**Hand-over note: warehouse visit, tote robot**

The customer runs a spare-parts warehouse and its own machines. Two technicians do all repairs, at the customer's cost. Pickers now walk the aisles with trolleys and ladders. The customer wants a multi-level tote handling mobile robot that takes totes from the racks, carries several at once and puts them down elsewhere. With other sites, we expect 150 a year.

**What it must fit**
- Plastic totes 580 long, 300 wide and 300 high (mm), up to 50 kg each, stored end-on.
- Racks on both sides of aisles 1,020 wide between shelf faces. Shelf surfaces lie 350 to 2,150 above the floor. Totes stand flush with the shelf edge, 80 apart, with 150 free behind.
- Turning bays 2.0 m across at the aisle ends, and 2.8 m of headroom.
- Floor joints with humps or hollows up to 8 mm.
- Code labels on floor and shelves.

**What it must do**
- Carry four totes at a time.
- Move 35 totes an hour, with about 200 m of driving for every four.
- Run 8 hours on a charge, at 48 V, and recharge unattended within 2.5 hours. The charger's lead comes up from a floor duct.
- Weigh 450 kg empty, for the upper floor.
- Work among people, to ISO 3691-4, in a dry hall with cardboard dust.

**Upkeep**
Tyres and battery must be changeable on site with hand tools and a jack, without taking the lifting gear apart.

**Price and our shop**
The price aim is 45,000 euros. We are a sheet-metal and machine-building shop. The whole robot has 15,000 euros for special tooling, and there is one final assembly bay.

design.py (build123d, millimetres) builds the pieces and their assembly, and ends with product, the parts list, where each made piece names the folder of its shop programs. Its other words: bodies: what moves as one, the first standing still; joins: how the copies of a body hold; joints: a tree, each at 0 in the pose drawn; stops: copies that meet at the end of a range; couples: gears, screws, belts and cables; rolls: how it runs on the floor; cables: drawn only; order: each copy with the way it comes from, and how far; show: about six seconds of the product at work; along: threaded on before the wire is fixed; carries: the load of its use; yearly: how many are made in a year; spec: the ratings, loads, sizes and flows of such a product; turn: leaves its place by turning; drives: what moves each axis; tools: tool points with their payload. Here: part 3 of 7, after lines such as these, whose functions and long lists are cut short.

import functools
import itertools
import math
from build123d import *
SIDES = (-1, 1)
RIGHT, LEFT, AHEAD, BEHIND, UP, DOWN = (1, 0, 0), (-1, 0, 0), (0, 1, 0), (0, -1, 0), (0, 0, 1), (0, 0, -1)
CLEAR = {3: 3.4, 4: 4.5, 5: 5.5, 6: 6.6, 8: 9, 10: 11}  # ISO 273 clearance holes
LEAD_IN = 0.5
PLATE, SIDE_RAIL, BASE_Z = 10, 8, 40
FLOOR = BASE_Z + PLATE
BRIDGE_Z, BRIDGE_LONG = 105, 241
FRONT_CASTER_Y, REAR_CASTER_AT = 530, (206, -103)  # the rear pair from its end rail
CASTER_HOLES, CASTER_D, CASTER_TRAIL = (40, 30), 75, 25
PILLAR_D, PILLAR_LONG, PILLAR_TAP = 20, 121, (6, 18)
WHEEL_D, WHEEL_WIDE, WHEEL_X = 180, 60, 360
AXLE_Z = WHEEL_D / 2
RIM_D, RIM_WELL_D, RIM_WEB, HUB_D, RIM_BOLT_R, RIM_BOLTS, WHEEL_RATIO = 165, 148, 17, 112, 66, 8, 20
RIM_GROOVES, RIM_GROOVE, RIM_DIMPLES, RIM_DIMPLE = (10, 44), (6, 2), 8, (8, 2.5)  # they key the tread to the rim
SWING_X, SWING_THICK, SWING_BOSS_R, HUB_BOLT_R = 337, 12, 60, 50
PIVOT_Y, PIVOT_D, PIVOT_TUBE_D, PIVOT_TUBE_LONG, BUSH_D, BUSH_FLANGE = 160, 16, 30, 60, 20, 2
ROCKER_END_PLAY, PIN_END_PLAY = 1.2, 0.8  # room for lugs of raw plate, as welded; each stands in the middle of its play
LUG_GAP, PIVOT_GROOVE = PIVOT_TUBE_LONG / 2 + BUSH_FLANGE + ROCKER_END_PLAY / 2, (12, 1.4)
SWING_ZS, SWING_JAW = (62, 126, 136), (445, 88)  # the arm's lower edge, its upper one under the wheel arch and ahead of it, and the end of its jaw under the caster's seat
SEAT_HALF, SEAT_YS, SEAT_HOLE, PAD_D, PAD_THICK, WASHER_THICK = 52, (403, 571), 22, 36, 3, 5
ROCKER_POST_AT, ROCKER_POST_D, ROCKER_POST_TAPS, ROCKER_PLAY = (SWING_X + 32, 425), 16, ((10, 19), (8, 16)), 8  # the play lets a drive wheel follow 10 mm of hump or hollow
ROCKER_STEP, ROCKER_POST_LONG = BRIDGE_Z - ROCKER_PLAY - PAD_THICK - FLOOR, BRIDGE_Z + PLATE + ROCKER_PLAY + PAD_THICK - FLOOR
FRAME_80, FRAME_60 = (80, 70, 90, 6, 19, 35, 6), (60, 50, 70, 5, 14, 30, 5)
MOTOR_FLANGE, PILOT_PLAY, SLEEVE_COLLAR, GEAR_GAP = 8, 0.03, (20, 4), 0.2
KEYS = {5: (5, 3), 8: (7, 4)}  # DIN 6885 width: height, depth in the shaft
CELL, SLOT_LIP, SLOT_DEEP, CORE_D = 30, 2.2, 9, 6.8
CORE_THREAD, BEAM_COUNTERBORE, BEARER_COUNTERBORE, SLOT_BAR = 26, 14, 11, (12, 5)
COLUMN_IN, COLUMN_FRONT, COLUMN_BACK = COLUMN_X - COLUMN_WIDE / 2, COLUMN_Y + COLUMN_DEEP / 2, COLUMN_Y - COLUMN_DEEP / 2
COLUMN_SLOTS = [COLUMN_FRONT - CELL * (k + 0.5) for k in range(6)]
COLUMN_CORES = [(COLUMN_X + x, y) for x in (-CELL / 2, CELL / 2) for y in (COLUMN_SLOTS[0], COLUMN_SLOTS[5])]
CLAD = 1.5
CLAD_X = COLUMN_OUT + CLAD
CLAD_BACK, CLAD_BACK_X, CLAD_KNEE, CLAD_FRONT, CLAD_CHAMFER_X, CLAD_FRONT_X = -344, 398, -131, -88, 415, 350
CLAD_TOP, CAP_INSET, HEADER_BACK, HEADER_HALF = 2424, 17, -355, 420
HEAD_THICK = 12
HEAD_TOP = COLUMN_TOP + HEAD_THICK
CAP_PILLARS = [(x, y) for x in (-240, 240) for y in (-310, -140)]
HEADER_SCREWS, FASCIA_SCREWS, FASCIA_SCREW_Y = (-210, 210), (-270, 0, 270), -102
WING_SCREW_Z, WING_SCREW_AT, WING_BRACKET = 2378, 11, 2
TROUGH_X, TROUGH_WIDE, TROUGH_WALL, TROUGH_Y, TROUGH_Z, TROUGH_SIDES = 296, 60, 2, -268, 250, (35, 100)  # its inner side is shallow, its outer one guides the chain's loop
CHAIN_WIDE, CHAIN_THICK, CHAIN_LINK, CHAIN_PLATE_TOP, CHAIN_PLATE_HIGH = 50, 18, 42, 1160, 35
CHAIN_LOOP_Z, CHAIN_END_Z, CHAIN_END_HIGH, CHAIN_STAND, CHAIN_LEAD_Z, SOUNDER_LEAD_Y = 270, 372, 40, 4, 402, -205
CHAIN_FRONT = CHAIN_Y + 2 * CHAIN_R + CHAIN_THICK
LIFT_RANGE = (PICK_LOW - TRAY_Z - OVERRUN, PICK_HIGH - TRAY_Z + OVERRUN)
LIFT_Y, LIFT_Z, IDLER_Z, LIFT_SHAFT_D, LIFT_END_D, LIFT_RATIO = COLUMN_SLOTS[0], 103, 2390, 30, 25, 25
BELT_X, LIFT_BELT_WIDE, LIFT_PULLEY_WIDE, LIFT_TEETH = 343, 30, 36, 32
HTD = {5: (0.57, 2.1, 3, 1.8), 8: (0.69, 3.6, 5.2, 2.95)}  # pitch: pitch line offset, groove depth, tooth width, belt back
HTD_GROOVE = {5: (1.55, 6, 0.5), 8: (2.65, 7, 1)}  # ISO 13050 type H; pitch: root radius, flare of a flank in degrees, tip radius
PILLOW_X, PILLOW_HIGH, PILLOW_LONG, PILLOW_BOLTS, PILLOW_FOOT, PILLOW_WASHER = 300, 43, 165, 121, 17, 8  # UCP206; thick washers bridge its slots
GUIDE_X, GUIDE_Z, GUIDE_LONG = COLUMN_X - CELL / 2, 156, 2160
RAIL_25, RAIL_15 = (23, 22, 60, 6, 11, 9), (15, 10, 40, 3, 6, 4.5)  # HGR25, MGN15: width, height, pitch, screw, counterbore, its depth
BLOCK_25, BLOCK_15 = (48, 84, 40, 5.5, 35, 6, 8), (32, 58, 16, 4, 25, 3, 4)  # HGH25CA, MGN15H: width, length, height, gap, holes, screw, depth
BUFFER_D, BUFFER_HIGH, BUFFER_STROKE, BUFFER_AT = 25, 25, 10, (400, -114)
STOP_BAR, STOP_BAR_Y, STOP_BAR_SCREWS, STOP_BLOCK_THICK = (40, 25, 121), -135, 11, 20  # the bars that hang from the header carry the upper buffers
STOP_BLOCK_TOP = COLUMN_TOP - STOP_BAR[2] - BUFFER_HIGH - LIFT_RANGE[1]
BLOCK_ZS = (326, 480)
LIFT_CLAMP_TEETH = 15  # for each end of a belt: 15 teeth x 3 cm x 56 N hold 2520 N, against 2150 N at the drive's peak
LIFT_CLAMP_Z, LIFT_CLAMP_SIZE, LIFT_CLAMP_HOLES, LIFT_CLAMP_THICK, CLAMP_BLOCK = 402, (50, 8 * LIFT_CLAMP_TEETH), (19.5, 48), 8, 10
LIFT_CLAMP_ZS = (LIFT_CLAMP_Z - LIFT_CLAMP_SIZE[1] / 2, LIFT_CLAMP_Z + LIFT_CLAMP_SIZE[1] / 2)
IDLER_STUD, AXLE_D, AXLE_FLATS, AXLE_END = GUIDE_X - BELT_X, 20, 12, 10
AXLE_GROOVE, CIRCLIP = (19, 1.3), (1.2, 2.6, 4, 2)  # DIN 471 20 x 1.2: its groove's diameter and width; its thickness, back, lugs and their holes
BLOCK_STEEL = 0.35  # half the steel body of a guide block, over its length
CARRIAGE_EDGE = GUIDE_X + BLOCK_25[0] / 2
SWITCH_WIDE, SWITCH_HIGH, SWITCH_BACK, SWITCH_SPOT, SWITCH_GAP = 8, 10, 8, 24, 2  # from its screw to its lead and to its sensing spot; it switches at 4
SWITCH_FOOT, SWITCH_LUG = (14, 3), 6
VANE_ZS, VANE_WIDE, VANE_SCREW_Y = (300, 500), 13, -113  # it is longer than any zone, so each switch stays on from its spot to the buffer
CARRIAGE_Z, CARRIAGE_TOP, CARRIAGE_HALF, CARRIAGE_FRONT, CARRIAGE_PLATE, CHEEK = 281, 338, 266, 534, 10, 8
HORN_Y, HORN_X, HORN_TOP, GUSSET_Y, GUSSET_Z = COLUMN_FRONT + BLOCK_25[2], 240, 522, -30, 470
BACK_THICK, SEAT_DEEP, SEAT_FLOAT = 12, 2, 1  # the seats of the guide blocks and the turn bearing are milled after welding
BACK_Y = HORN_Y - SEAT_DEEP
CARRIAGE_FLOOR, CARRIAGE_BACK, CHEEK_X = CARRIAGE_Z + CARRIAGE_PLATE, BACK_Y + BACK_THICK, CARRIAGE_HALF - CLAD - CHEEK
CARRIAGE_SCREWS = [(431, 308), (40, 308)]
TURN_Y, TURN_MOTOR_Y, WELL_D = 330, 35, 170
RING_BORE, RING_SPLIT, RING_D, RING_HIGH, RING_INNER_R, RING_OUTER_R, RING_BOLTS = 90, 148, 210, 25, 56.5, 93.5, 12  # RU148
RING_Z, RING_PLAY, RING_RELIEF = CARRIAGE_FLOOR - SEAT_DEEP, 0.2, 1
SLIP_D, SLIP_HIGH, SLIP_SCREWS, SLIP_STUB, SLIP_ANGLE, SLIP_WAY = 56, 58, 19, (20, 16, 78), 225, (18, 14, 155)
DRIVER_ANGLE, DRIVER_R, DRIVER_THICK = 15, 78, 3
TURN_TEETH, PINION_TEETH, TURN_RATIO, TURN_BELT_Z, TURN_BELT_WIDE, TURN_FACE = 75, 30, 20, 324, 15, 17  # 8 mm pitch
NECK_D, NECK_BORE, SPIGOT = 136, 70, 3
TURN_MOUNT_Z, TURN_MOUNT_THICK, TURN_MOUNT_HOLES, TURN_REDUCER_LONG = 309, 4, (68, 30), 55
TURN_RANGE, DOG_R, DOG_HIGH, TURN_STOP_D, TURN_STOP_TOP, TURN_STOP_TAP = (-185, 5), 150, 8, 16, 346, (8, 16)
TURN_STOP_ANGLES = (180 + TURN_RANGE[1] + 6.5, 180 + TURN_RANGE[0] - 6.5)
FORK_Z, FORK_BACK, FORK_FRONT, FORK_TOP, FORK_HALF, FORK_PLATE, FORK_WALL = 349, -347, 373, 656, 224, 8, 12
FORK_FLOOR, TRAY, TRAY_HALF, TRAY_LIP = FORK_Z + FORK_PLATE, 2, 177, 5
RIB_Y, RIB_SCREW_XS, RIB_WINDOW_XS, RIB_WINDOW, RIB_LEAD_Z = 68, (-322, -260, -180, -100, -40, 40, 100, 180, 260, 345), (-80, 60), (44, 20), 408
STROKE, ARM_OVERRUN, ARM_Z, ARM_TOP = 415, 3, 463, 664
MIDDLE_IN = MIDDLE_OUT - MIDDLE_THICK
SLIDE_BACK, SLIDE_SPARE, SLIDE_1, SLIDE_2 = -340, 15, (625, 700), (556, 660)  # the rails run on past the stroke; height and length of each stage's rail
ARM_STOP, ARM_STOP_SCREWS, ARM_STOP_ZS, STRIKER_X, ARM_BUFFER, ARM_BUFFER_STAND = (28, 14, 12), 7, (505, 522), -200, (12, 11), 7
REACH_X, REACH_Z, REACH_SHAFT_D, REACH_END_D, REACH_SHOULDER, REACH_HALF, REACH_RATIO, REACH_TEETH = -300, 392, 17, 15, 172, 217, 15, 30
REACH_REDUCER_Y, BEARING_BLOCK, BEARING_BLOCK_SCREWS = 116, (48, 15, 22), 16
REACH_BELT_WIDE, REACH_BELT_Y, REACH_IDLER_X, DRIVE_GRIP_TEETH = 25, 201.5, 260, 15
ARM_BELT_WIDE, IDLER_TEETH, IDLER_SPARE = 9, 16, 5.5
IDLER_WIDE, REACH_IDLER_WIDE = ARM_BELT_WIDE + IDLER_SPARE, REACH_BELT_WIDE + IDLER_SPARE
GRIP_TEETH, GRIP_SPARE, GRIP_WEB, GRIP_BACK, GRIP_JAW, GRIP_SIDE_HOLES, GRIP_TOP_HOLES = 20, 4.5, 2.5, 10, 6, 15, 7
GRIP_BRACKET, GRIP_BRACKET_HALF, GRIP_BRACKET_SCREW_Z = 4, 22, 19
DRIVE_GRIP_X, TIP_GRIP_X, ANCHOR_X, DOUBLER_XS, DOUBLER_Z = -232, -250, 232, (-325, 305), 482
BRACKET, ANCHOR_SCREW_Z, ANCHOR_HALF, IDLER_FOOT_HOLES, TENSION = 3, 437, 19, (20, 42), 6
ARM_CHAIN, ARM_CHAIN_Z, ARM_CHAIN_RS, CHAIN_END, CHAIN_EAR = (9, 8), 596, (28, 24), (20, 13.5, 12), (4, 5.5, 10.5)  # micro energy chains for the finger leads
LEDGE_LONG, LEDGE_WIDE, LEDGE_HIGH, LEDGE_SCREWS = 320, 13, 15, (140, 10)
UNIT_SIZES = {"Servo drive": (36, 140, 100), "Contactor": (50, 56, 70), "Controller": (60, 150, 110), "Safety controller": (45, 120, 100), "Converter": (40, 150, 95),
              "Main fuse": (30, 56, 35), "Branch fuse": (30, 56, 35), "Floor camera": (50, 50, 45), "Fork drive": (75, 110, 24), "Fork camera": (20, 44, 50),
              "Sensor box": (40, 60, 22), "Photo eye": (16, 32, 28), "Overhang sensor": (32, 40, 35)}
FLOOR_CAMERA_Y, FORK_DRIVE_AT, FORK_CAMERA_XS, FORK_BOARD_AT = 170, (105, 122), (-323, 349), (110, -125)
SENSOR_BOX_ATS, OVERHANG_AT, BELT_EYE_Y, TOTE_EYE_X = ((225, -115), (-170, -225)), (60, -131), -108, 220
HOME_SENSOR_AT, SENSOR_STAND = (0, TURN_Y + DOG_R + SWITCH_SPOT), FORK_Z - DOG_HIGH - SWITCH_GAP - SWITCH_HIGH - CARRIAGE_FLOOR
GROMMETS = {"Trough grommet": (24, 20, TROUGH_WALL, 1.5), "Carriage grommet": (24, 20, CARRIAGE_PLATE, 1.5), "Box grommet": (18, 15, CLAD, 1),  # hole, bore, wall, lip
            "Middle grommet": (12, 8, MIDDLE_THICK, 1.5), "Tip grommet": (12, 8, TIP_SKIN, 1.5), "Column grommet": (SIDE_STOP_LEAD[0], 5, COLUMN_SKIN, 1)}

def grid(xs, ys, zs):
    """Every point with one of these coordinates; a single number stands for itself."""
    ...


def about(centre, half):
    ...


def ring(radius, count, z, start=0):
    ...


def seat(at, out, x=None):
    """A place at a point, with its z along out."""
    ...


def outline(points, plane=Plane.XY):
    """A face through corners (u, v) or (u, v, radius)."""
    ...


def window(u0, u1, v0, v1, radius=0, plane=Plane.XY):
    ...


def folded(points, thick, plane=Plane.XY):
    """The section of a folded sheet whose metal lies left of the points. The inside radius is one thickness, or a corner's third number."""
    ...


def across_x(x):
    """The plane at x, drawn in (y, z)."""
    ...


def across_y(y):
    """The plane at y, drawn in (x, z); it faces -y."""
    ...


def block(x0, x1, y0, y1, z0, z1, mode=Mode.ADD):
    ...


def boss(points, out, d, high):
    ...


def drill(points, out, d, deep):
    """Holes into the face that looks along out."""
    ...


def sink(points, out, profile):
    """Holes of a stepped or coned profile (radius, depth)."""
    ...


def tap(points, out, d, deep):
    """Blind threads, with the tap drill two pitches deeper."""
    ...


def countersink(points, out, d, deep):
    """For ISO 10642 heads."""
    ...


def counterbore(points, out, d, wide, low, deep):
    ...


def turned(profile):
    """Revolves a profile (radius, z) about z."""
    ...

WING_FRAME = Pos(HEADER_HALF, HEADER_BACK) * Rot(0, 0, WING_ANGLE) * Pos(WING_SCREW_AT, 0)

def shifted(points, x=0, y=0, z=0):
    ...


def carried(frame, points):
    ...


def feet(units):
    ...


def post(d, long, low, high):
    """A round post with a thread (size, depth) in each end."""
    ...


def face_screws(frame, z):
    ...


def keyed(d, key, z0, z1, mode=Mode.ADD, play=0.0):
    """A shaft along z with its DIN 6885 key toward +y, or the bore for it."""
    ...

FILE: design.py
def make_turn_output():
    shaft, _, key = FRAME_60[4:]
    top = TURN_BELT_Z + TURN_FACE / 2 - TURN_MOUNT_Z
    with BuildPart() as part:
        boss([(0, 0, 37 - TURN_REDUCER_LONG)], UP, shaft + 14, top - TURN_FACE - 38 + TURN_REDUCER_LONG)
        keyed(shaft, key, top - TURN_FACE - 1, top)
    return part.part


# ---------------------------------------------------------------- drive wheels and casters


def make_wheel_rim():
    with BuildPart() as part:
        inner, well, outer = HUB_D / 2 + 0.025, RIM_WELL_D / 2, RIM_D / 2
        turned([(inner + LEAD_IN, 0), (outer, 0), (outer, WHEEL_WIDE), (well + 1, WHEEL_WIDE), (well, WHEEL_WIDE - 1), (well, RIM_WEB), (inner, RIM_WEB), (inner, LEAD_IN)])
        for z in RIM_GROOVES:
            revolve(window(outer - RIM_GROOVE[1], outer, z, z + RIM_GROOVE[0], 0, Plane.XZ), Axis.Z, mode=Mode.SUBTRACT)
        radius, deep = RIM_DIMPLE[0] / 2, RIM_DIMPLE[1]
        for x, y, z in ring(outer, RIM_DIMPLES, WHEEL_WIDE / 2, 180 / RIM_DIMPLES):
            sink([(x, y, z)], (x, y, 0), [(radius, 0), (radius, deep), (0, deep + 0.6 * radius)])
        drill(ring(RIM_BOLT_R, RIM_BOLTS, RIM_WEB), UP, CLEAR[6], RIM_WEB)
    return part.part


def make_tread():
    """Moulded onto the phosphated and primed rim, and into its grooves and dimples; parted round its middle, with a crown for draft."""
    crown, inner, rim = WHEEL_D / 2, RIM_WELL_D / 2 + 2, make_wheel_rim()
    with BuildPart() as part:
        turned([(inner, 0), (crown - 0.4, 0, 4), (crown, WHEEL_WIDE / 2), (crown - 0.4, WHEEL_WIDE, 4), (inner, WHEEL_WIDE)])
        add(rim, mode=Mode.SUBTRACT)
    return part.part


def make_swing_arm():
    """About the wheel's axle. The caster's seat is welded into the slot at its front."""
    (low, neck, high), (jaw, chin), (back, front) = SWING_ZS, SWING_JAW, SEAT_YS
    under, over = BRIDGE_Z - 0.3, BRIDGE_Z + PLATE
    side = [(0, low), (PIVOT_Y + 60, low, 100), (jaw, chin, 5), (jaw, under), (back, under), (back, over), (front - 6, over), (front - 6, over + 7, 4), (jaw + 25, high, 100),
            (PIVOT_Y + 20, high, 50), (PIVOT_Y - 30, neck, 50), (0, neck)]
    with BuildPart() as part:
        with BuildSketch(Plane.YZ):
            Circle(SWING_BOSS_R)
            add(Pos(0, -AXLE_Z) * outline(side))
            with Locations((PIVOT_Y, 0)):
                Circle(PIVOT_TUBE_D / 2 + 0.1, mode=Mode.SUBTRACT)
        extrude(amount=SWING_THICK / 2, both=True)
        face = SWING_THICK / 2
        drill([(face, 0, 0)], RIGHT, FRAME_80[1] + PILOT_PLAY, SWING_THICK)
        drill([(face, y, z) for y, z, _ in face_screws(FRAME_80, 0)], RIGHT, 6, SWING_THICK)
        drill([(face, y, z) for y, z, _ in ring(HUB_BOLT_R, 4, 0)], RIGHT, CLEAR[8], SWING_THICK)
    return part.part


def make_pivot_tube():
    half, outer, inner = PIVOT_TUBE_LONG / 2, PIVOT_TUBE_D / 2, BUSH_D / 2
    with BuildPart() as part:
        turned([(inner + LEAD_IN, -half), (outer - LEAD_IN, -half), (outer, LEAD_IN - half), (outer, half - LEAD_IN), (outer - LEAD_IN, half), (inner + LEAD_IN, half), (inner, half - LEAD_IN), (inner, LEAD_IN - half)])
    return part.part


def make_caster_seat():
    """Its tail moves between the two pads on the rocker's post. Turned over, it fits the other side."""
    back, front = SEAT_YS
    with BuildPart() as part:
        with BuildSketch():
            add(outline([(-SWING_THICK, back, 3), (SEAT_HALF, back, 12), (SEAT_HALF, front, 8), (-SEAT_HALF, front, 8), (-SEAT_HALF, 2 * FRONT_CASTER_Y - front, 20)]))
            with Locations((ROCKER_POST_AT[0] - SWING_X, ROCKER_POST_AT[1])):
                Circle(SEAT_HOLE / 2, mode=Mode.SUBTRACT)
        extrude(amount=PLATE / 2, both=True)
        drill(grid(about(0, CASTER_HOLES[0]), about(FRONT_CASTER_Y, CASTER_HOLES[1]), PLATE / 2), UP, 8, PLATE)
    return part.part


def flanged_bush(bore, outside, long, flange, thick):
    """The flange stands on z = 0."""
    with BuildPart() as part:
        turned([(bore / 2, -long), (outside / 2 - 0.3, -long), (outside / 2, 0.5 - long), (outside / 2, 0), (flange / 2, 0), (flange / 2, thick), (bore / 2 + 0.3, thick), (bore / 2, thick - 0.3)])
    return part.part


def make_pivot_bush():
    return flanged_bush(PIVOT_D, BUSH_D + 0.045, 16, 26, BUSH_FLANGE)  # ISO 4379, s6 in a reamed H7 bore


PIVOT_GRIP = 2 * (LUG_GAP + PLATE) + PIN_END_PLAY


def make_pivot_pin():
    shank, groove, end = PIVOT_D / 2 - 0.025, PIVOT_GRIP + PIVOT_GROOVE[1], PIVOT_GRIP + 6
    with BuildPart() as part:  # grooved for DIN 6799 12
        turned([(0, -4), (10.5, -4), (11, -3.5), (11, 0), (shank, 0), (shank, PIVOT_GRIP), (PIVOT_GROOVE[0] / 2, PIVOT_GRIP), (PIVOT_GROOVE[0] / 2, groove), (shank, groove), (shank, end - 1), (shank - 1, end), (0, end)])
    return part.part


def make_rocker_post():
    foot, shank = PAD_D / 2, ROCKER_POST_D / 2
    with BuildPart() as part:
        turned([(0, 0), (foot - LEAD_IN, 0), (foot, LEAD_IN), (foot, ROCKER_STEP), (shank, ROCKER_STEP), (shank, ROCKER_POST_LONG - LEAD_IN), (shank - LEAD_IN, ROCKER_POST_LONG), (0, ROCKER_POST_LONG)])
        tap([(0, 0, 0)], DOWN, *ROCKER_POST_TAPS[0])
        tap([(0, 0, ROCKER_POST_LONG)], UP, *ROCKER_POST_TAPS[1])
    return part.part


def tube(outside, bore, long):
    with BuildPart() as part:
        with BuildSketch():
            Circle(outside / 2)
            Circle(bore / 2, mode=Mode.SUBTRACT)
        extrude(amount=long)
    return part.part


def make_rebound_pad():
    return tube(PAD_D, ROCKER_POST_D + 0.4, PAD_THICK)


def make_rebound_washer():
    return tube(PAD_D + 2, CLEAR[8], WASHER_THICK)


CASTER_AXLE = (0, -CASTER_TRAIL, CASTER_D / 2 - BRIDGE_Z)


def make_caster_plate():
    with BuildPart() as part:
        extrude(window(*about(0, CASTER_HOLES[0] + 10), *about(0, CASTER_HOLES[1] + 10), 8), -5)
        boss([(0, 0, -5)], DOWN, 64, 7)
        boss([(0, 0, -12)], DOWN, 20, 5.4)
        boss([(0, 0, -17.4)], DOWN, 30, 3)
        drill(grid(about(0, CASTER_HOLES[0]), about(0, CASTER_HOLES[1]), 0), UP, CLEAR[8], 5)
    return part.part


def make_caster_fork():
    _, y, z = CASTER_AXLE
    with BuildPart() as part:
        boss([(0, 0, -12.1)], DOWN, 64, 5.2)
        for x in (-23, 19):
            extrude(outline([(22, -17), (-22, -17), (y - 14, z - 12, 10), (y + 12, z - 12, 10)], across_x(x)), 4)
        boss([(-27, y, z)], RIGHT, 12, 54)
        drill([(0, 0, -12)], UP, 20.1, 6)
    return part.part


def make_caster_wheel():
    with BuildPart() as part:
        turned([(6.04, -18.8), (12, -18.8), (12, -15), (28, -15), (28, -17), (CASTER_D / 2, -17, 5), (CASTER_D / 2, 17, 5), (28, 17), (28, 15), (12, 15), (12, 18.8), (6.04, 18.8)])
    return part.part


# ---------------------------------------------------------------- belts, pulleys and guides


def tip_radius(teeth, pitch):
    return teeth * pitch / (2 * math.pi) - HTD[pitch][0]


def toothed(teeth, pitch):
    """The section of an HTD pulley, with a groove on +x: a round root, flared flanks and rounded tips."""
    outer, (root, flare, tip) = tip_radius(teeth, pitch), HTD_GROOVE[pitch]
    floor, turned_by = outer - HTD[pitch][1], lambda r, angle: Vector(r, 0).rotate(Axis.Z, angle)
    land = flare + math.degrees(math.asin((root + tip - (floor + root) * math.sin(math.radians(flare))) / (outer - tip)))
    centre = turned_by(outer - tip, land)
    flank = [Vector(floor + root, 0) + turned_by(root, flare + 90), centre + turned_by(tip, flare - 90), centre + turned_by(tip, (flare - 90 + land) / 2), turned_by(outer, land)]
    other, step = [Vector(v.X, -v.Y) for v in flank], 360 / teeth
    groove = [Edge.make_three_point_arc(*other[:0:-1]), Edge.make_line(other[1], other[0]), Edge.make_three_point_arc(other[0], (floor, 0), flank[0]), Edge.make_line(*flank[:2]),
              Edge.make_three_point_arc(*flank[1:]), Edge.make_three_point_arc(flank[3], turned_by(outer, step / 2), turned_by(outer, step - land))]
    return Face(Wire([edge.rotate(Axis.Z, k * step) for k in range(teeth) for edge in groove]))


def pulley(teeth, pitch, face, flange):
    """A stock pulley with two flanges, about z = 0."""
    radius = tip_radius(teeth, pitch)
    extrude(Pos(0, 0, -face / 2) * toothed(teeth, pitch), face, dir=UP)
    for s in SIDES:
        boss([(0, 0, s * face / 2)], (0, 0, s), 2 * radius + 0.9 * pitch, flange)

def belt(r0, r1, at, wide, pitch):
    """The back of a toothed belt round a pulley at the origin and one at (x, y); its teeth are left off."""
    span = math.hypot(*at)
    lean = (r0 - r1) / span

    def band(extra):
        x, y = lean, math.sqrt(1 - lean ** 2)
        a, b = r0 + extra, r1 + extra
        edges = [Edge.make_line((a * x, a * y), (span + b * x, b * y)), Edge.make_three_point_arc((span + b * x, b * y), (span + b, 0), (span + b * x, -b * y)),
                 Edge.make_line((span + b * x, -b * y), (a * x, -a * y)), Edge.make_three_point_arc((a * x, -a * y), (-a, 0), (a * x, a * y))]
        return Rot(0, 0, math.degrees(math.atan2(at[1], at[0]))) * Face(Wire(edges))

    with BuildPart() as part:
        extrude(band(HTD[pitch][3]), wide / 2, both=True)
        extrude(band(0), wide / 2, both=True, mode=Mode.SUBTRACT)
    return part.part


LIFT_R, PINION_R, TURN_R, REACH_R, IDLER_R = (tip_radius(*sizes) for sizes in ((LIFT_TEETH, 8), (PINION_TEETH, 8), (TURN_TEETH, 8), (REACH_TEETH, 5), (IDLER_TEETH, 5)))


def make_lift_belt():
    return belt(LIFT_R, LIFT_R, (IDLER_Z - LIFT_Z, 0), LIFT_BELT_WIDE, 8)


def make_turn_belt():
    return belt(TURN_R, PINION_R, (0, TURN_MOTOR_Y - TURN_Y), TURN_BELT_WIDE, 8)


def make_reach_belt():
    return belt(REACH_R, REACH_R, (REACH_IDLER_X - REACH_X, 0), REACH_BELT_WIDE, 5)


def make_doubling_belt():
    return belt(IDLER_R, IDLER_R, (DOUBLER_XS[1] - DOUBLER_XS[0], 0), ARM_BELT_WIDE, 5)


def make_lift_pulley():
    with BuildPart() as part:
        pulley(LIFT_TEETH, 8, LIFT_PULLEY_WIDE - 4, 2)
        keyed(LIFT_END_D, 8, *about(0, LIFT_PULLEY_WIDE / 2), Mode.SUBTRACT)
        tapped("Lift pulley")
    return part.part


def make_lift_idler():
    with BuildPart() as part:  # bored for two 6004 bearings
        pulley(LIFT_TEETH, 8, LIFT_PULLEY_WIDE - 4, 2)
        drill([(0, 0, LIFT_PULLEY_WIDE / 2)], UP, 36, LIFT_PULLEY_WIDE)
        for s in SIDES:
            drill([(0, 0, s * LIFT_PULLEY_WIDE / 2)], (0, 0, s), 41.98, 12)  # N7
    return part.part


def make_idler_circlip():
    """As it sits in its groove; it tapers from its back to half that width at the lugs."""
    root, (thick, back, lug, hole) = AXLE_GROOVE[0] / 2, CIRCLIP
    with BuildPart() as part:
        with BuildSketch():
            with Locations((0, -back / 4)):
                Circle(root + 3 * back / 4)
            with PolarLocations(root + lug / 2, 2, start_angle=70, angular_range=40, endpoint=True):
                Circle(lug / 2)
                Circle(hole / 2, mode=Mode.SUBTRACT)
            Circle(root, mode=Mode.SUBTRACT)
            with Locations((0, root)):
                Rectangle(lug, 2 * lug, mode=Mode.SUBTRACT)
        extrude(amount=thick / 2, both=True)
    return part.part


def make_turn_pinion():
    with BuildPart() as part:
        pulley(PINION_TEETH, 8, TURN_FACE, 1)
        keyed(FRAME_60[4], FRAME_60[6], *about(0, TURN_FACE / 2 + 1), Mode.SUBTRACT)
        tapped("Turn pinion")
    return part.part


def make_reach_pulley():
    with BuildPart() as part:
        pulley(REACH_TEETH, 5, REACH_BELT_WIDE + 2, 1)
        keyed(REACH_END_D, 5, *about(0, REACH_BELT_WIDE), Mode.SUBTRACT)
        tapped("Reach pulley")
    return part.part


def idler(teeth, wide, hub):
    with BuildPart() as part:
        pulley(teeth, 5, wide - 4, 1)
        drill([(0, 0, wide)], UP, hub + 0.1, 2 * wide)
    return part.part


def idler_hub(wide, hub, bore):
    with BuildPart() as part:
        Cylinder(hub / 2, wide)
        for s in SIDES:
            boss([(0, 0, s * wide / 2)], (0, 0, -s), hub + 3, 0.9)
        drill([(0, 0, wide / 2)], UP, bore, wide)
    return part.part


def make_idler():
    return idler(IDLER_TEETH, IDLER_WIDE, 12)


def make_idler_hub():
    return idler_hub(IDLER_WIDE, 12, 5)


def make_reach_idler():
    return idler(REACH_TEETH, REACH_IDLER_WIDE, 15)


def make_reach_idler_hub():
    return idler_hub(REACH_IDLER_WIDE, 15, 6.2)


def belt_grip(name, teeth, belt_wide):
    """The belt's back lies on z = 0, its teeth below; the web stands on y = 0."""
    back, half, wide = HTD[5][3], 5 * teeth / 2, belt_wide + GRIP_SPARE
    with BuildPart() as part:
        block(-half, half, 0, wide, -back - GRIP_JAW, GRIP_BACK)
        block(-half, half, GRIP_WEB, wide, -back, 0, Mode.SUBTRACT)
        drill([(5 * k + 2.5 - half, wide, -back - 0.6) for k in range(teeth)], AHEAD, HTD[5][2], wide - GRIP_WEB)
        tapped(name)
    return part.part


def make_belt_grip():
    return belt_grip("Belt grip", GRIP_TEETH, ARM_BELT_WIDE)


def make_drive_grip():
    return belt_grip("Drive grip", DRIVE_GRIP_TEETH, REACH_BELT_WIDE)


def rail_holes(sizes, long):
    count = int((long - 20) // sizes[2]) + 1
    return [long / 2 + sizes[2] * (k - (count - 1) / 2) for k in range(count)]


def rail_section(sizes, play=0.0):
    half, high = sizes[0] / 2 + play, sizes[1]
    side = [(half, 0), (half, 0.55 * high + play), (half - 0.12 * high, 0.62 * high + play), (half - 0.12 * high, 0.73 * high - play), (half, 0.8 * high - play), (half, high + play)]
    return outline(side + [(-y, z) for y, z in side[::-1]], Plane.YZ)


def rail(sizes, long):
    """A profile rail along x, standing on z = 0."""
    with BuildPart() as part:
        extrude(rail_section(sizes), long)
        counterbore(grid(rail_holes(sizes, long), 0, sizes[1]), UP, sizes[3], sizes[4], sizes[5], sizes[1])
    return part.part


def block_holes(sizes):
    return grid(about(0, sizes[4] / 2), about(0, sizes[4] / 2), sizes[2])


def rail_block(name, sizes, rail_sizes):
    wide, long, high, gap = sizes[:4]
    with BuildPart() as part:
        block(*about(0, BLOCK_STEEL * long), *about(0, wide / 2), gap, high)
        block(*about(0, long / 2), *about(0, wide / 2 - 0.5), gap, high - 0.6)  # end caps and wipers
        extrude(rail_section(rail_sizes, 0.04), long, both=True, mode=Mode.SUBTRACT)
        tapped(name)
    return part.part


def make_lift_rail():
    return rail(RAIL_25, GUIDE_LONG)


def make_lift_block():
    return rail_block("Lift block", BLOCK_25, RAIL_25)


def make_middle_rail():
    return rail(RAIL_15, SLIDE_1[1])


def make_tip_rail():
    return rail(RAIL_15, SLIDE_2[1])


def make_arm_block():
    return rail_block("Arm block", BLOCK_15, RAIL_15)


def make_slot_bar():
    with BuildPart() as part:
        block(0, GUIDE_LONG, *about(0, SLOT_BAR[0] / 2), -SLOT_LIP - SLOT_BAR[1], -SLOT_LIP)
        drill(grid(rail_holes(RAIL_25, GUIDE_LONG), 0, -SLOT_LIP), UP, 6, SLOT_BAR[1])
    return part.part


def slot_nut(d):
    """For the 8 mm slot: z = 0 is the profile's face, and the slot runs along x."""
    half = [(3.9, -0.5), (3.9, -SLOT_LIP), (7.8, -SLOT_LIP), (7.8, -5.2), (5, -8)]
    with BuildPart() as part:
        extrude(outline(half + [(-y, z) for y, z in half[::-1]], Plane.YZ), 8, both=True)
        drill([(0, 0, 0)], UP, d, SLOT_DEEP)
    return part.part


def buffer(d, high, stud, long):
    with BuildPart() as part:
        turned([(0, -long), (stud / 2, -long), (stud / 2, 0), (d / 2, 0), (d / 2, high, 1.5), (0, high)])
    return part.part


def make_lift_buffer():
    return buffer(BUFFER_D, BUFFER_HIGH, 6, 10)


def make_arm_buffer():
    return buffer(*ARM_BUFFER, 3, 4.5)


def make_proximity_switch():
    """It senses through its top; its screw's head lies sunk in a notch."""
    with BuildPart() as part:
        block(-SWITCH_BACK, SWITCH_SPOT + 6, *about(0, SWITCH_WIDE / 2), 0, SWITCH_HIGH)
        block(-SWITCH_BACK, SWITCH_SPOT + 6, *about(0, SWITCH_FOOT[0] / 2), 0, SWITCH_FOOT[1])  # it bridges the column's slot
        block(*about(0, SWITCH_WIDE / 2), *about(0, SWITCH_WIDE / 2), SWITCH_LUG, SWITCH_HIGH, Mode.SUBTRACT)
        drill([(0, 0, SWITCH_LUG)], UP, CLEAR[4], SWITCH_LUG)
    return part.part


def grommet(name):
    """It snaps from above into a wall that stands on z = 0."""
    hole, bore, wall, lip = GROMMETS[name]
    neck = hole / 2
    with BuildPart() as part:
        turned([(bore / 2, -lip), (neck - 0.2, -lip), (neck + 0.7, -0.3), (neck + 0.7, 0), (neck, 0), (neck, wall), (neck + 1.5, wall), (neck + 1.5, wall + lip), (bore / 2, wall + lip)])
    return part.part


# ---------------------------------------------------------------- lift

LIFT_SHOULDER = BELT_X - LIFT_PULLEY_WIDE / 2
LIFT_KEYS = [(0, 70, LIFT_SHAFT_D), (-BELT_X, 28, LIFT_END_D), (BELT_X, 28, LIFT_END_D)]  # place, length, shaft


def keyway(z, long, d, key):
    """For a DIN 6885 A key toward +y, on a shaft along z."""
    extrude(window(*about(0, key / 2), *about(z, long / 2), key / 2, across_y(d / 2 - KEYS[key][1])), -key, mode=Mode.SUBTRACT)


def stepped_shaft(d, end_d, shoulder, half, bearing=0):
    """Its ends slide into the pulleys; so much of each as a bearing is wide stays k5."""
    end, tight = end_d / 2 - 0.01, end_d / 2 + 0.006
    seat_line = [(tight, shoulder), (tight, shoulder + bearing), (end, shoulder + bearing + 1)] if bearing else [(end, shoulder)]
    side = [(d / 2, shoulder - LEAD_IN), (d / 2 - LEAD_IN, shoulder), *seat_line, (end, half - LEAD_IN), (end - LEAD_IN, half), (0, half)]
    turned(side + [(r, -z) for r, z in side[::-1]])


def make_lift_shaft():
    with BuildPart() as part:
        stepped_shaft(LIFT_SHAFT_D, LIFT_END_D, LIFT_SHOULDER, LIFT_SHOULDER + LIFT_PULLEY_WIDE)
        for z, long, d in LIFT_KEYS:
            keyway(z, long, d, 8)
    return part.part


def key(wide, long):
    """DIN 6885 A, standing on z = 0."""
    with BuildPart() as part:
        extrude(window(*about(0, long / 2), *about(0, wide / 2), wide / 2), KEYS[wide][0])
    return part.part


def make_pillow_block():
    """UCP206, with the shaft along z and the foot on -y."""
    with BuildPart() as part:
        block(*about(0, PILLOW_LONG / 2), -PILLOW_HIGH, PILLOW_FOOT - PILLOW_HIGH, -24, 24)
        extrude(outline([(-44, -PILLOW_HIGH), (44, -PILLOW_HIGH), (40, 40, 35), (-40, 40, 35)]), 14, both=True)
        drill([(0, 0, 14)], UP, 44.6, 28)
        for x in about(0, PILLOW_BOLTS / 2):
            extrude(window(*about(x, 10.5), *about(0, 8.5), 8.5, across_y(PILLOW_FOOT - PILLOW_HIGH)), PILLOW_FOOT, mode=Mode.SUBTRACT)
    return part.part


def make_pillow_ring():
    with BuildPart() as part:
        turned([(LIFT_SHAFT_D / 2, -16), (22, -16), (22, 22), (LIFT_SHAFT_D / 2, 22)])
        tapped("Pillow ring")
    return part.part


def make_idler_axle():
    half, shoulder, radius = IDLER_STUD + AXLE_END, LIFT_PULLEY_WIDE / 2 - 12, AXLE_D / 2 + 0.004
    root, near, far = AXLE_GROOVE[0] / 2, LIFT_PULLEY_WIDE / 2, LIFT_PULLEY_WIDE / 2 + AXLE_GROOVE[1]
    with BuildPart() as part:  # k5 seats for two 6004 bearings, each between the collar and a DIN 471 circlip
        side = [(12.5, shoulder), (radius, shoulder), (radius, near), (root, near), (root, far), (radius, far), (radius, half - 1), (radius - 1, half), (0, half)]
        turned(side + [(r, -z) for r, z in side[::-1]])
        for s, way in itertools.product(SIDES, SIDES):
            block(-radius, radius, way * AXLE_FLATS / 2, way * radius, s * (IDLER_STUD - AXLE_END), s * half, Mode.SUBTRACT)
        drill(grid(0, radius, about(0, IDLER_STUD)), AHEAD, CLEAR[8], AXLE_D)
    return part.part


WING_FOOT = (0, CLAD + 11.5, 0)
HEAD_UNITS = {"Sensor box": [Pos(*SENSOR_BOX_ATS[1], HEAD_TOP)], "Overhang sensor": [Pos(*OVERHANG_AT, HEAD_TOP) * Rot(0, 0, 90)],  # it looks down past the shelves' fronts
              "Photo eye": [Pos(s * BELT_X, BELT_EYE_Y, HEAD_TOP) * Rot(0, 0, -90) for s in SIDES]}  # each sees that its belt is there and taut


def make_head_plate():
    edge, back, front = CLAD_X - CLAD, HEADER_BACK + CLAD, CLAD_FRONT - 2 * CLAD - 1
    half = [(HEADER_HALF - 4, back), (edge, CLAD_BACK + 4), (edge, CLAD_KNEE - 4), (CLAD_CHAMFER_X - 2, front)]
    with BuildPart() as part:
        with BuildSketch():
            add(outline(half + [(-x, y) for x, y in half[::-1]]))
            with Locations(*[(s * BELT_X, LIFT_Y) for s in SIDES]):
                RectangleRounded(LIFT_BELT_WIDE + 10, 2 * LIFT_R + 16, 5, mode=Mode.SUBTRACT)
            with Locations((-TROUGH_X, SOUNDER_LEAD_Y)):  # leads of the sounder and the sensors
                Circle(8, mode=Mode.SUBTRACT)
            with Locations(OVERHANG_AT):
                Circle(14, mode=Mode.SUBTRACT)
        extrude(amount=HEAD_THICK)
        top, middle = HEAD_THICK, HEAD_THICK / 2
        countersink([(s * x, y, top) for s in SIDES for x, y in COLUMN_CORES if (x, y) != (GUIDE_X, LIFT_Y)], UP, 8, top)
        drill(grid(about(0, GUIDE_X), LIFT_Y, top), UP, CLEAR[8], top)
        drill(grid(about(0, BELT_X - IDLER_STUD), LIFT_Y, top), UP, 8, top)
        drill([(x, y, top) for x, y in CAP_PILLARS], UP, CLEAR[6], top)
        drill([(s * TROUGH_X + x, STOP_BAR_Y, top) for s in SIDES for x in about(0, STOP_BAR_SCREWS)], UP, CLEAR[6], top)
        drill([(x, y, top) for x, y, _ in feet(HEAD_UNITS)], UP, 4, top)
        drill(grid(FASCIA_SCREWS, FASCIA_SCREW_Y, top), UP, 5, top)
        drill([(s * x, y, top) for s in SIDES for x, y, _ in carried(WING_FRAME, [WING_FOOT])], UP, 4, top)
        tap(grid(HEADER_SCREWS, back, middle + 2), BEHIND, 4, 10)
        for s in SIDES:
            tap([(s * edge, COLUMN_SLOTS[2], middle)], (s, 0, 0), 5, 10)
    return part.part


def make_wing_bracket():
    """Its back lies on the wing at y = 0."""
    high, foot = WING_SCREW_Z - HEAD_TOP, WING_FOOT[1] - CLAD
    with BuildPart() as part:
        extrude(folded([(0, high + 8), (0, 0), (foot + 7, 0)], WING_BRACKET, Plane.YZ), 7, both=True)
        drill([(0, 0, high)], BEHIND, 5.4, WING_BRACKET)  # for an M4 clinch nut
        drill([(0, foot, WING_BRACKET)], UP, CLEAR[4], WING_BRACKET)
    return part.part


def make_buffer_post():
    return post(PILLAR_D, BUFFER_POST_LONG, PILLAR_TAP, PILLAR_TAP)


def make_stop_bar():
    """It hangs from z = 0."""
    wide, deep, long = STOP_BAR
    with BuildPart() as part:
        block(*about(0, wide / 2), *about(0, deep / 2), -long, 0)
        tap(grid(about(0, STOP_BAR_SCREWS), 0, 0), UP, *PILLAR_TAP)
        tap([(0, 0, -long)], DOWN, *PILLAR_TAP)
    return part.part


BUFFER_POST_LONG = CARRIAGE_Z + LIFT_RANGE[0] - BUFFER_HIGH - FLOOR
LIFT_CLAMP_SCREWS = grid(about(0, LIFT_CLAMP_HOLES[0]), (-LIFT_CLAMP_HOLES[1], 0, LIFT_CLAMP_HOLES[1]), 0)
BELT_BACK_Y = BACK_Y - CLAMP_BLOCK


def make_clamp_block():
    with BuildPart() as part:
        with BuildSketch():
            RectangleRounded(*LIFT_CLAMP_SIZE, 3)
        extrude(amount=CLAMP_BLOCK)
        drill(LIFT_CLAMP_SCREWS, DOWN, CLEAR[5], CLAMP_BLOCK)
    return part.part


def make_clamp_plate():
    """It holds one end of a belt. Its teeth lie below z = 0, in a channel between two lands that bear on the clamp block."""
    half, long, back = LIFT_CLAMP_SIZE[0] / 2, LIFT_CLAMP_SIZE[1] / 2, HTD[8][3]
    with BuildPart() as part:
        extrude(window(-half, half, -long, long, 3, Plane.XY.offset(back)), -LIFT_CLAMP_THICK - back)
        block(*about(0, LIFT_BELT_WIDE / 2 + 0.5), -long, long, 0, back, Mode.SUBTRACT)
        drill([(LIFT_BELT_WIDE / 2 + 0.5, 8 * k + 4 - long, -0.8) for k in range(LIFT_CLAMP_TEETH)], RIGHT, HTD[8][2], LIFT_BELT_WIDE + 1)
        tapped("Clamp plate")
    return part.part


CHAIN_HOLDER_SCREWS = grid(about(0, 12), 0, CHAIN_END_Z - CHAIN_END_HIGH / 2)
HOLDER_Y = BACK_Y - STOP_BLOCK_THICK
HOLDER_BASE, HOLDER_FOOT = HOLDER_Y - CHAIN_FRONT - 0.3, 2.5  # the foot keeps the bracket's cheek clear of the belt's clamp plate


def make_stop_block():
    """Welded behind the carriage, it meets the upper buffer and carries the chain's moving end; its rear face lies at y = 0."""
    with BuildPart() as part:
        extrude(window(*about(0, STOP_BAR[0] / 2), CHAIN_END_Z - CHAIN_END_HIGH, STOP_BLOCK_TOP, 2, Plane.XZ), -STOP_BLOCK_THICK)
        tap(CHAIN_HOLDER_SCREWS, BEHIND, 5, 14)
    return part.part


def make_chain_holder():
    """The moving end bracket of the drag chain; it stands on the stop block at y = 0."""
    half, front, low = CHAIN_WIDE / 2, CHAIN_FRONT - HOLDER_Y, CHAIN_END_Z - CHAIN_END_HIGH
    with BuildPart() as part:
        block(*about(0, STOP_BAR[0] / 2), 0, -HOLDER_FOOT, low, CHAIN_END_Z)
        block(-half - 3, half + 3, -HOLDER_FOOT, front - CHAIN_THICK, low, CHAIN_END_Z)
        block(-half - 0.3, half + 0.3, -HOLDER_BASE, front - CHAIN_THICK, low, CHAIN_END_Z, Mode.SUBTRACT)
        countersink(shifted(CHAIN_HOLDER_SCREWS, y=-HOLDER_BASE), BEHIND, 5, HOLDER_BASE)
    return part.part


# ---------------------------------------------------------------- carriage and turn drive

CHEEK_FRONT, CHEEK_TOP = CARRIAGE_FRONT - 6, CARRIAGE_TOP - 5
MOUNT_SCREWS = grid(about(0, TURN_MOUNT_HOLES[0]), about(0, TURN_MOUNT_HOLES[1]), 0)
TURN_STOPS = [(DOG_R * math.cos(math.radians(a)), TURN_Y + DOG_R * math.sin(math.radians(a)), CARRIAGE_FLOOR) for a in TURN_STOP_ANGLES]
RING_TOP = RING_Z + RING_HIGH
CARRIAGE_LEAD, CARRIAGE_WINDOW = (0, TURN_MOTOR_Y - 73), (105, 200, -70, 170)
SLIP_RING = Pos(0, TURN_Y, RING_Z - RING_RELIEF) * Rot(0, 0, SLIP_ANGLE)
SLIP_RING_SCREWS = grid(0, about(0, SLIP_SCREWS), 0)


def make_carriage_plate():
    top, seat_z, (way, start, end) = CARRIAGE_PLATE, RING_Z - CARRIAGE_Z, SLIP_WAY
    with BuildPart() as part:
        with BuildSketch():
            add(window(-CHEEK_X, CHEEK_X, CARRIAGE_BACK, CHEEK_FRONT))
            for s in SIDES:
                add(window(s * CARRIAGE_WINDOW[0], s * CARRIAGE_WINDOW[1], *CARRIAGE_WINDOW[2:], 20), mode=Mode.SUBTRACT)
            with Locations(Pos(0, TURN_Y) * Rot(0, 0, SLIP_ANGLE) * Pos((start + end) / 2, 0)):  # the slip ring's leads pass under the bearing
                SlotCenterToCenter(end - start, way, mode=Mode.SUBTRACT)
            with Locations((0, TURN_MOTOR_Y)):
                Circle(50, mode=Mode.SUBTRACT)
            with Locations(CARRIAGE_LEAD):
                Circle(GROMMETS["Carriage grommet"][0] / 2, mode=Mode.SUBTRACT)
        extrude(amount=top)
        drill([(0, TURN_Y, top)], UP, RING_D + RING_PLAY, SEAT_DEEP)  # seat and pilot of the RU148
        drill([(0, TURN_Y, seat_z)], UP, RING_SPLIT + 6, RING_RELIEF)
        drill(shifted(ring(RING_OUTER_R, RING_BOLTS, seat_z), y=TURN_Y), UP, 8, seat_z)
        drill(shifted(MOUNT_SCREWS, y=TURN_MOTOR_Y, z=top), UP, 6, top)
        countersink([(x, y, 0) for x, y, _ in TURN_STOPS], DOWN, 8, top)
        countersink([(x, y, 0) for x, y, _ in carried(SLIP_RING, SLIP_RING_SCREWS)], DOWN, 4, seat_z)
        drill([(*HOME_SENSOR_AT, top)], UP, 4, top)
    return part.part


def make_carriage_cheek():
    back = CARRIAGE_BACK
    with BuildPart() as part:
        side = [(back, CARRIAGE_Z), (CHEEK_FRONT, CARRIAGE_Z), (CHEEK_FRONT, CHEEK_TOP, 4), (GUSSET_Y, CHEEK_TOP, 10), (back + 10, GUSSET_Z, 5), (back, GUSSET_Z)]
        extrude(outline(side, Plane.YZ), CHEEK)
        drill([(0, y, z) for y, z in CARRIAGE_SCREWS], LEFT, 4, CHEEK)
    return part.part


SHOULDER_XS = (BLOCK_25[0] / 2 - GUIDE_X + SEAT_FLOAT, GUIDE_X - BLOCK_25[0] / 2)  # the right blocks lie against their shoulder; the left ones float and follow their rail


def make_carriage_back():
    """Its rear face lies at y = 0."""
    half = [(CARRIAGE_EDGE, CARRIAGE_Z, 4), (CARRIAGE_EDGE, HORN_TOP, 4), (HORN_X, HORN_TOP, 10), (HORN_X, CHEEK_TOP, 10)]
    with BuildPart() as part:
        extrude(outline(half + [(-p[0], *p[1:]) for p in half[::-1]], Plane.XZ), -BACK_THICK)
        for s, shoulder in zip(SIDES, SHOULDER_XS):
            block(shoulder, s * CARRIAGE_EDGE, 0, SEAT_DEEP, CARRIAGE_Z, HORN_TOP, Mode.SUBTRACT)
            drill([(s * GUIDE_X + x, 0, level + z) for level in BLOCK_ZS for x, z, _ in block_holes(BLOCK_25)], BEHIND, CLEAR[6], BACK_THICK)
            drill([(s * BELT_X + x, 0, level + z) for level in LIFT_CLAMP_ZS for x, z, _ in LIFT_CLAMP_SCREWS], BEHIND, CLEAR[5], BACK_THICK)
        tap(grid(CARRIAGE_EDGE, VANE_SCREW_Y - BACK_Y, BLOCK_ZS), RIGHT, 4, 9)
    return part.part


def make_switch_vane():
    """Its web lies on the carriage's right edge at x = 0, and its flange passes the faces of the lift's five switches."""
    face, (low, high) = COLUMN_FRONT + SWITCH_HIGH + SWITCH_GAP, VANE_ZS
    with BuildPart() as part:
        extrude(folded([(0, VANE_SCREW_Y + 7), (0, face), (VANE_WIDE, face)], CLAD, Plane.XY.offset(low)), high - low)
        drill(grid(CLAD, VANE_SCREW_Y, BLOCK_ZS), RIGHT, CLEAR[4], CLAD)
    return part.part


def make_carriage_cover():
    corner, back = 2 * CLAD + 0.5, GUSSET_Y + 12
    with BuildPart() as part:
        sides = [(CARRIAGE_HALF, CARRIAGE_Z), (CARRIAGE_HALF, CARRIAGE_TOP), (-CARRIAGE_HALF, CARRIAGE_TOP), (-CARRIAGE_HALF, CARRIAGE_Z)]
        extrude(folded(sides, CLAD, across_y(CARRIAGE_FRONT - corner)), CARRIAGE_FRONT - corner - back)
        extrude(folded([(CARRIAGE_FRONT, CARRIAGE_Z), (CARRIAGE_FRONT, CARRIAGE_TOP), (CARRIAGE_FRONT - 10, CARRIAGE_TOP)], CLAD, Plane.YZ), CARRIAGE_HALF - corner, both=True)
        block(-CARRIAGE_HALF, CARRIAGE_HALF, CARRIAGE_FRONT - CLAD, CARRIAGE_FRONT, CARRIAGE_Z, CARRIAGE_TOP - corner - 1)
        for s in SIDES:
            block(s * CARRIAGE_HALF, s * (CARRIAGE_HALF - CLAD), back, CARRIAGE_FRONT - CLAD - 0.2, CARRIAGE_Z, CARRIAGE_TOP - corner - 1)
        block(*about(0, HORN_X - 20), CARRIAGE_BACK + 1, back, CARRIAGE_TOP - CLAD, CARRIAGE_TOP)
        drill([(0, TURN_Y, CARRIAGE_TOP)], UP, NECK_D + 8, CLAD)
        drill([(x, y, CARRIAGE_TOP) for x, y, _ in TURN_STOPS], UP, TURN_STOP_D + 3, CLAD)
        opening = window(*about(0, SWITCH_WIDE), HOME_SENSOR_AT[1] - SWITCH_SPOT - 10, HOME_SENSOR_AT[1] + SWITCH_BACK + 4, 2, Plane.XY.offset(CARRIAGE_TOP))
        extrude(opening, -CLAD, mode=Mode.SUBTRACT)  # for the home switch
        drill(shifted(MOUNT_SCREWS, y=TURN_MOTOR_Y, z=CARRIAGE_TOP), UP, 10, CLAD)  # for the key that tensions the turn belt
        drill([(CARRIAGE_HALF, y, z) for y, z in CARRIAGE_SCREWS], RIGHT, CLEAR[4], 2 * CARRIAGE_HALF)
    return part.part


def make_turn_outer_ring():
    with BuildPart() as part:
        turned([(RING_SPLIT / 2 + 0.3, 0), (RING_D / 2, 0), (RING_D / 2, RING_HIGH), (RING_SPLIT / 2 + 0.3, RING_HIGH), (RING_SPLIT / 2 + 0.3, RING_HIGH / 2 + 5), (RING_SPLIT / 2 + 5.1, RING_HIGH / 2), (RING_SPLIT / 2 + 0.3, RING_HIGH / 2 - 5)])
        counterbore(ring(RING_OUTER_R, RING_BOLTS, RING_HIGH), UP, 8, 14, 8.6, RING_HIGH)
    return part.part


def make_turn_inner_ring():
    with BuildPart() as part:
        turned([(RING_BORE / 2, 0), (RING_SPLIT / 2, 0), (RING_SPLIT / 2, RING_HIGH / 2 - 5.2), (RING_SPLIT / 2 + 5, RING_HIGH / 2), (RING_SPLIT / 2, RING_HIGH / 2 + 5.2), (RING_SPLIT / 2, RING_HIGH), (RING_BORE / 2, RING_HIGH)])
        tapped("Turn inner ring")
    return part.part


def make_turn_pulley():
    """About the middle of its teeth."""
    low, high, face, spigot = RING_TOP - TURN_BELT_Z, FORK_Z - TURN_BELT_Z, TURN_FACE / 2, RING_BORE / 2 - 0.06
    with BuildPart() as part:
        side = lambda s, end: [(NECK_D / 2, end), (spigot, end), (spigot, end + s * (SPIGOT - LEAD_IN)), (spigot - LEAD_IN, end + s * SPIGOT),
                               (NECK_BORE / 2 + 1, end + s * SPIGOT), (NECK_BORE / 2, end + s * (SPIGOT - 1))]
        extrude(Pos(0, 0, -face) * toothed(TURN_TEETH, 8), TURN_FACE, dir=UP)
        drill([(0, 0, face)], UP, RING_BORE, TURN_FACE)
        turned(side(1, high) + side(-1, low)[::-1])
        drill(ring(RING_INNER_R, RING_BOLTS, high), UP, CLEAR[8], high - low)
    return part.part


def make_turn_mount():
    with BuildPart() as part:
        with BuildSketch():
            RectangleRounded(2 * TURN_MOUNT_HOLES[0] + 22, 2 * TURN_MOUNT_HOLES[1] + 30, 8)
            Circle(FRAME_60[1] / 2 + 0.15, mode=Mode.SUBTRACT)
            with Locations(*MOUNT_SCREWS):  # slots to tension the belt
                SlotCenterToCenter(8, CLEAR[6], rotation=90, mode=Mode.SUBTRACT)
        extrude(amount=TURN_MOUNT_THICK)
        countersink(face_screws(FRAME_60, TURN_MOUNT_THICK), UP, 5, TURN_MOUNT_THICK)  # flush, under the pinion and the belt
    return part.part


def make_turn_stop():
    return post(TURN_STOP_D, TURN_STOP_TOP - CARRIAGE_FLOOR, TURN_STOP_TAP, None)


def make_slip_ring_stator():
    """Its leads leave below z = 0, along x."""
    with BuildPart() as part:
        boss([(0, 0, 0)], UP, SLIP_D, SLIP_HIGH)
        block(SLIP_WAY[1], SLIP_D / 2 - 2, *about(0, SLIP_WAY[0] / 2 - 1), -6.5, 0)
        drill([(0, 0, SLIP_HIGH)], UP, SLIP_STUB[0] + 0.2, SLIP_HIGH - 12)
        drill([(0, 0, SLIP_HIGH - 6)], UP, SLIP_STUB[0] + 10.2, 34)
        tapped("Slip ring stator")
    return part.part


def make_slip_ring_rotor():
    d, flats, top = SLIP_STUB
    with BuildPart() as part:
        turned([(0, 12.1), (d / 2, 12.1), (d / 2, SLIP_HIGH - 39.9), (d / 2 + 5, SLIP_HIGH - 39.9), (d / 2 + 5, SLIP_HIGH - 6.1), (d / 2, SLIP_HIGH - 6.1), (d / 2, top), (0, top)])
        for s in SIDES:
            block(-d, d, s * flats / 2, s * d, SLIP_HIGH + 4, top, Mode.SUBTRACT)
    return part.part


def make_ring_driver():
    """It turns the slip ring's rotor by its flats, with play, so that the two sets of bearings don't fight."""
    d, flats, _ = SLIP_STUB
    with BuildPart() as part:
        with BuildSketch():
            SlotCenterToCenter(2 * DRIVER_R, 12)
            RectangleRounded(d + 14, flats + 14, 5)
            Rectangle(d + 1, flats + 0.6, mode=Mode.SUBTRACT)
        extrude(amount=DRIVER_THICK)
        drill(ring(DRIVER_R, 2, DRIVER_THICK), UP, CLEAR[4], DRIVER_THICK)
    return part.part

# ---------------------------------------------------------------- fork; its left arm lies on +y

MIDDLE_BLOCK_XS, TIP_BLOCK_XS = ((SLIDE_BACK + SLIDE_SPARE + BLOCK_15[1] / 2, SLIDE_BACK + long - SLIDE_SPARE - STROKE - BLOCK_15[1] / 2) for _, long in (SLIDE_1, SLIDE_2))
DRIVE_GRIP_Z, TIP_GRIP_Z, ANCHOR_Z = REACH_Z + REACH_R + HTD[5][3], DOUBLER_Z + IDLER_R + HTD[5][3], DOUBLER_Z - IDLER_R - HTD[5][3] - GRIP_BACK
ANCHOR_Y = MIDDLE_IN - 1
BEARING_BLOCK_Y = REACH_SHOULDER + BEARING_BLOCK[1] / 2 - 2
IDLER_FEET = grid([REACH_IDLER_X + x for x in IDLER_FOOT_HOLES], about(0, REACH_BELT_Y), 0)
GRIP_TOP = DRIVE_GRIP_Z + GRIP_BACK
GRIP_BRACKET_SCREWS = grid((-GRIP_SIDE_HOLES, 0, GRIP_SIDE_HOLES), 0, GRIP_BRACKET_SCREW_Z)
REACH_SENSOR_AT = (DRIVE_GRIP_X - GRIP_BRACKET_HALF + 4 - SWITCH_SPOT, GRIP_TOP + GRIP_BRACKET_SCREW_Z)  # each sees the rear end of its steel grip bracket when that arm is in
FORK_UNITS = {"Fork drive": [Pos(*FORK_DRIVE_AT, FORK_FLOOR) * Rot(0, 0, 90)], "Fork camera": [Pos(FORK_CAMERA_XS[0], 0, FORK_FLOOR) * Rot(0, 0, 180), Pos(FORK_CAMERA_XS[1], 0, FORK_FLOOR)]}
TOTE_EYE = seat((TOTE_EYE_X, FORK_PLATE / 2 - RIB_Y, RIB_LEAD_Z), AHEAD, UP)  # on the right rib, looking up through the tray
EYE_LENS = (UNIT_SIZES["Photo eye"][0] / 2, 0, UNIT_SIZES["Photo eye"][2] / 2)
# Each stage has a striker on its moving plate, and on the other plate two blocks whose buffers face it an overrun past the ends of the stroke.
ARM_STOP_XS = (STRIKER_X - ARM_STOP[0] - ARM_BUFFER[1] - ARM_OVERRUN, STRIKER_X + STROKE + ARM_STOP[0] + ARM_BUFFER[1] + ARM_OVERRUN)
MIDDLE_LEAD, TIP_LEAD, SIDE_CHAIN_END = (-40, ARM_CHAIN_Z), (-200, ARM_CHAIN_Z + 2 * ARM_CHAIN_RS[1]), (237, ARM_CHAIN_Z - 2 * ARM_CHAIN_RS[0])
OUTER_CHAIN_END, INNER_CHAIN_END, TIP_CHAIN_END = ((x + way * 24, z) for way, (x, z) in ((-1, MIDDLE_LEAD), (1, MIDDLE_LEAD), (1, TIP_LEAD)))
SIDE_LEDGE, MIDDLE_LEDGE = ((x + way * (CHAIN_END[0] / 2 + 2 + LEDGE_LONG / 2), z - ARM_CHAIN[1] / 2) for way, (x, z) in ((-1, SIDE_CHAIN_END), (1, INNER_CHAIN_END)))


def ledge_screws(at):
    return [(x, at[1] - LEDGE_SCREWS[1]) for x in about(at[0], LEDGE_SCREWS[0])]


def chain_end_screws(*ends):
    return [(x, at[1] - CHAIN_EAR[2]) for at in ends for x in about(at[0], CHAIN_EAR[1])]


def slide_screws(slide):
    return [(SLIDE_BACK + x, slide[0]) for x in rail_holes(RAIL_15, slide[1])]


def stop_screws(xs, stage):
    return [(x, ARM_STOP_ZS[stage]) for at in xs for x in about(at, ARM_STOP_SCREWS / 2)]


def arm_block_screws(xs, level):
    return [(x + u, level + v) for x in xs for u, v, _ in block_holes(BLOCK_15)]
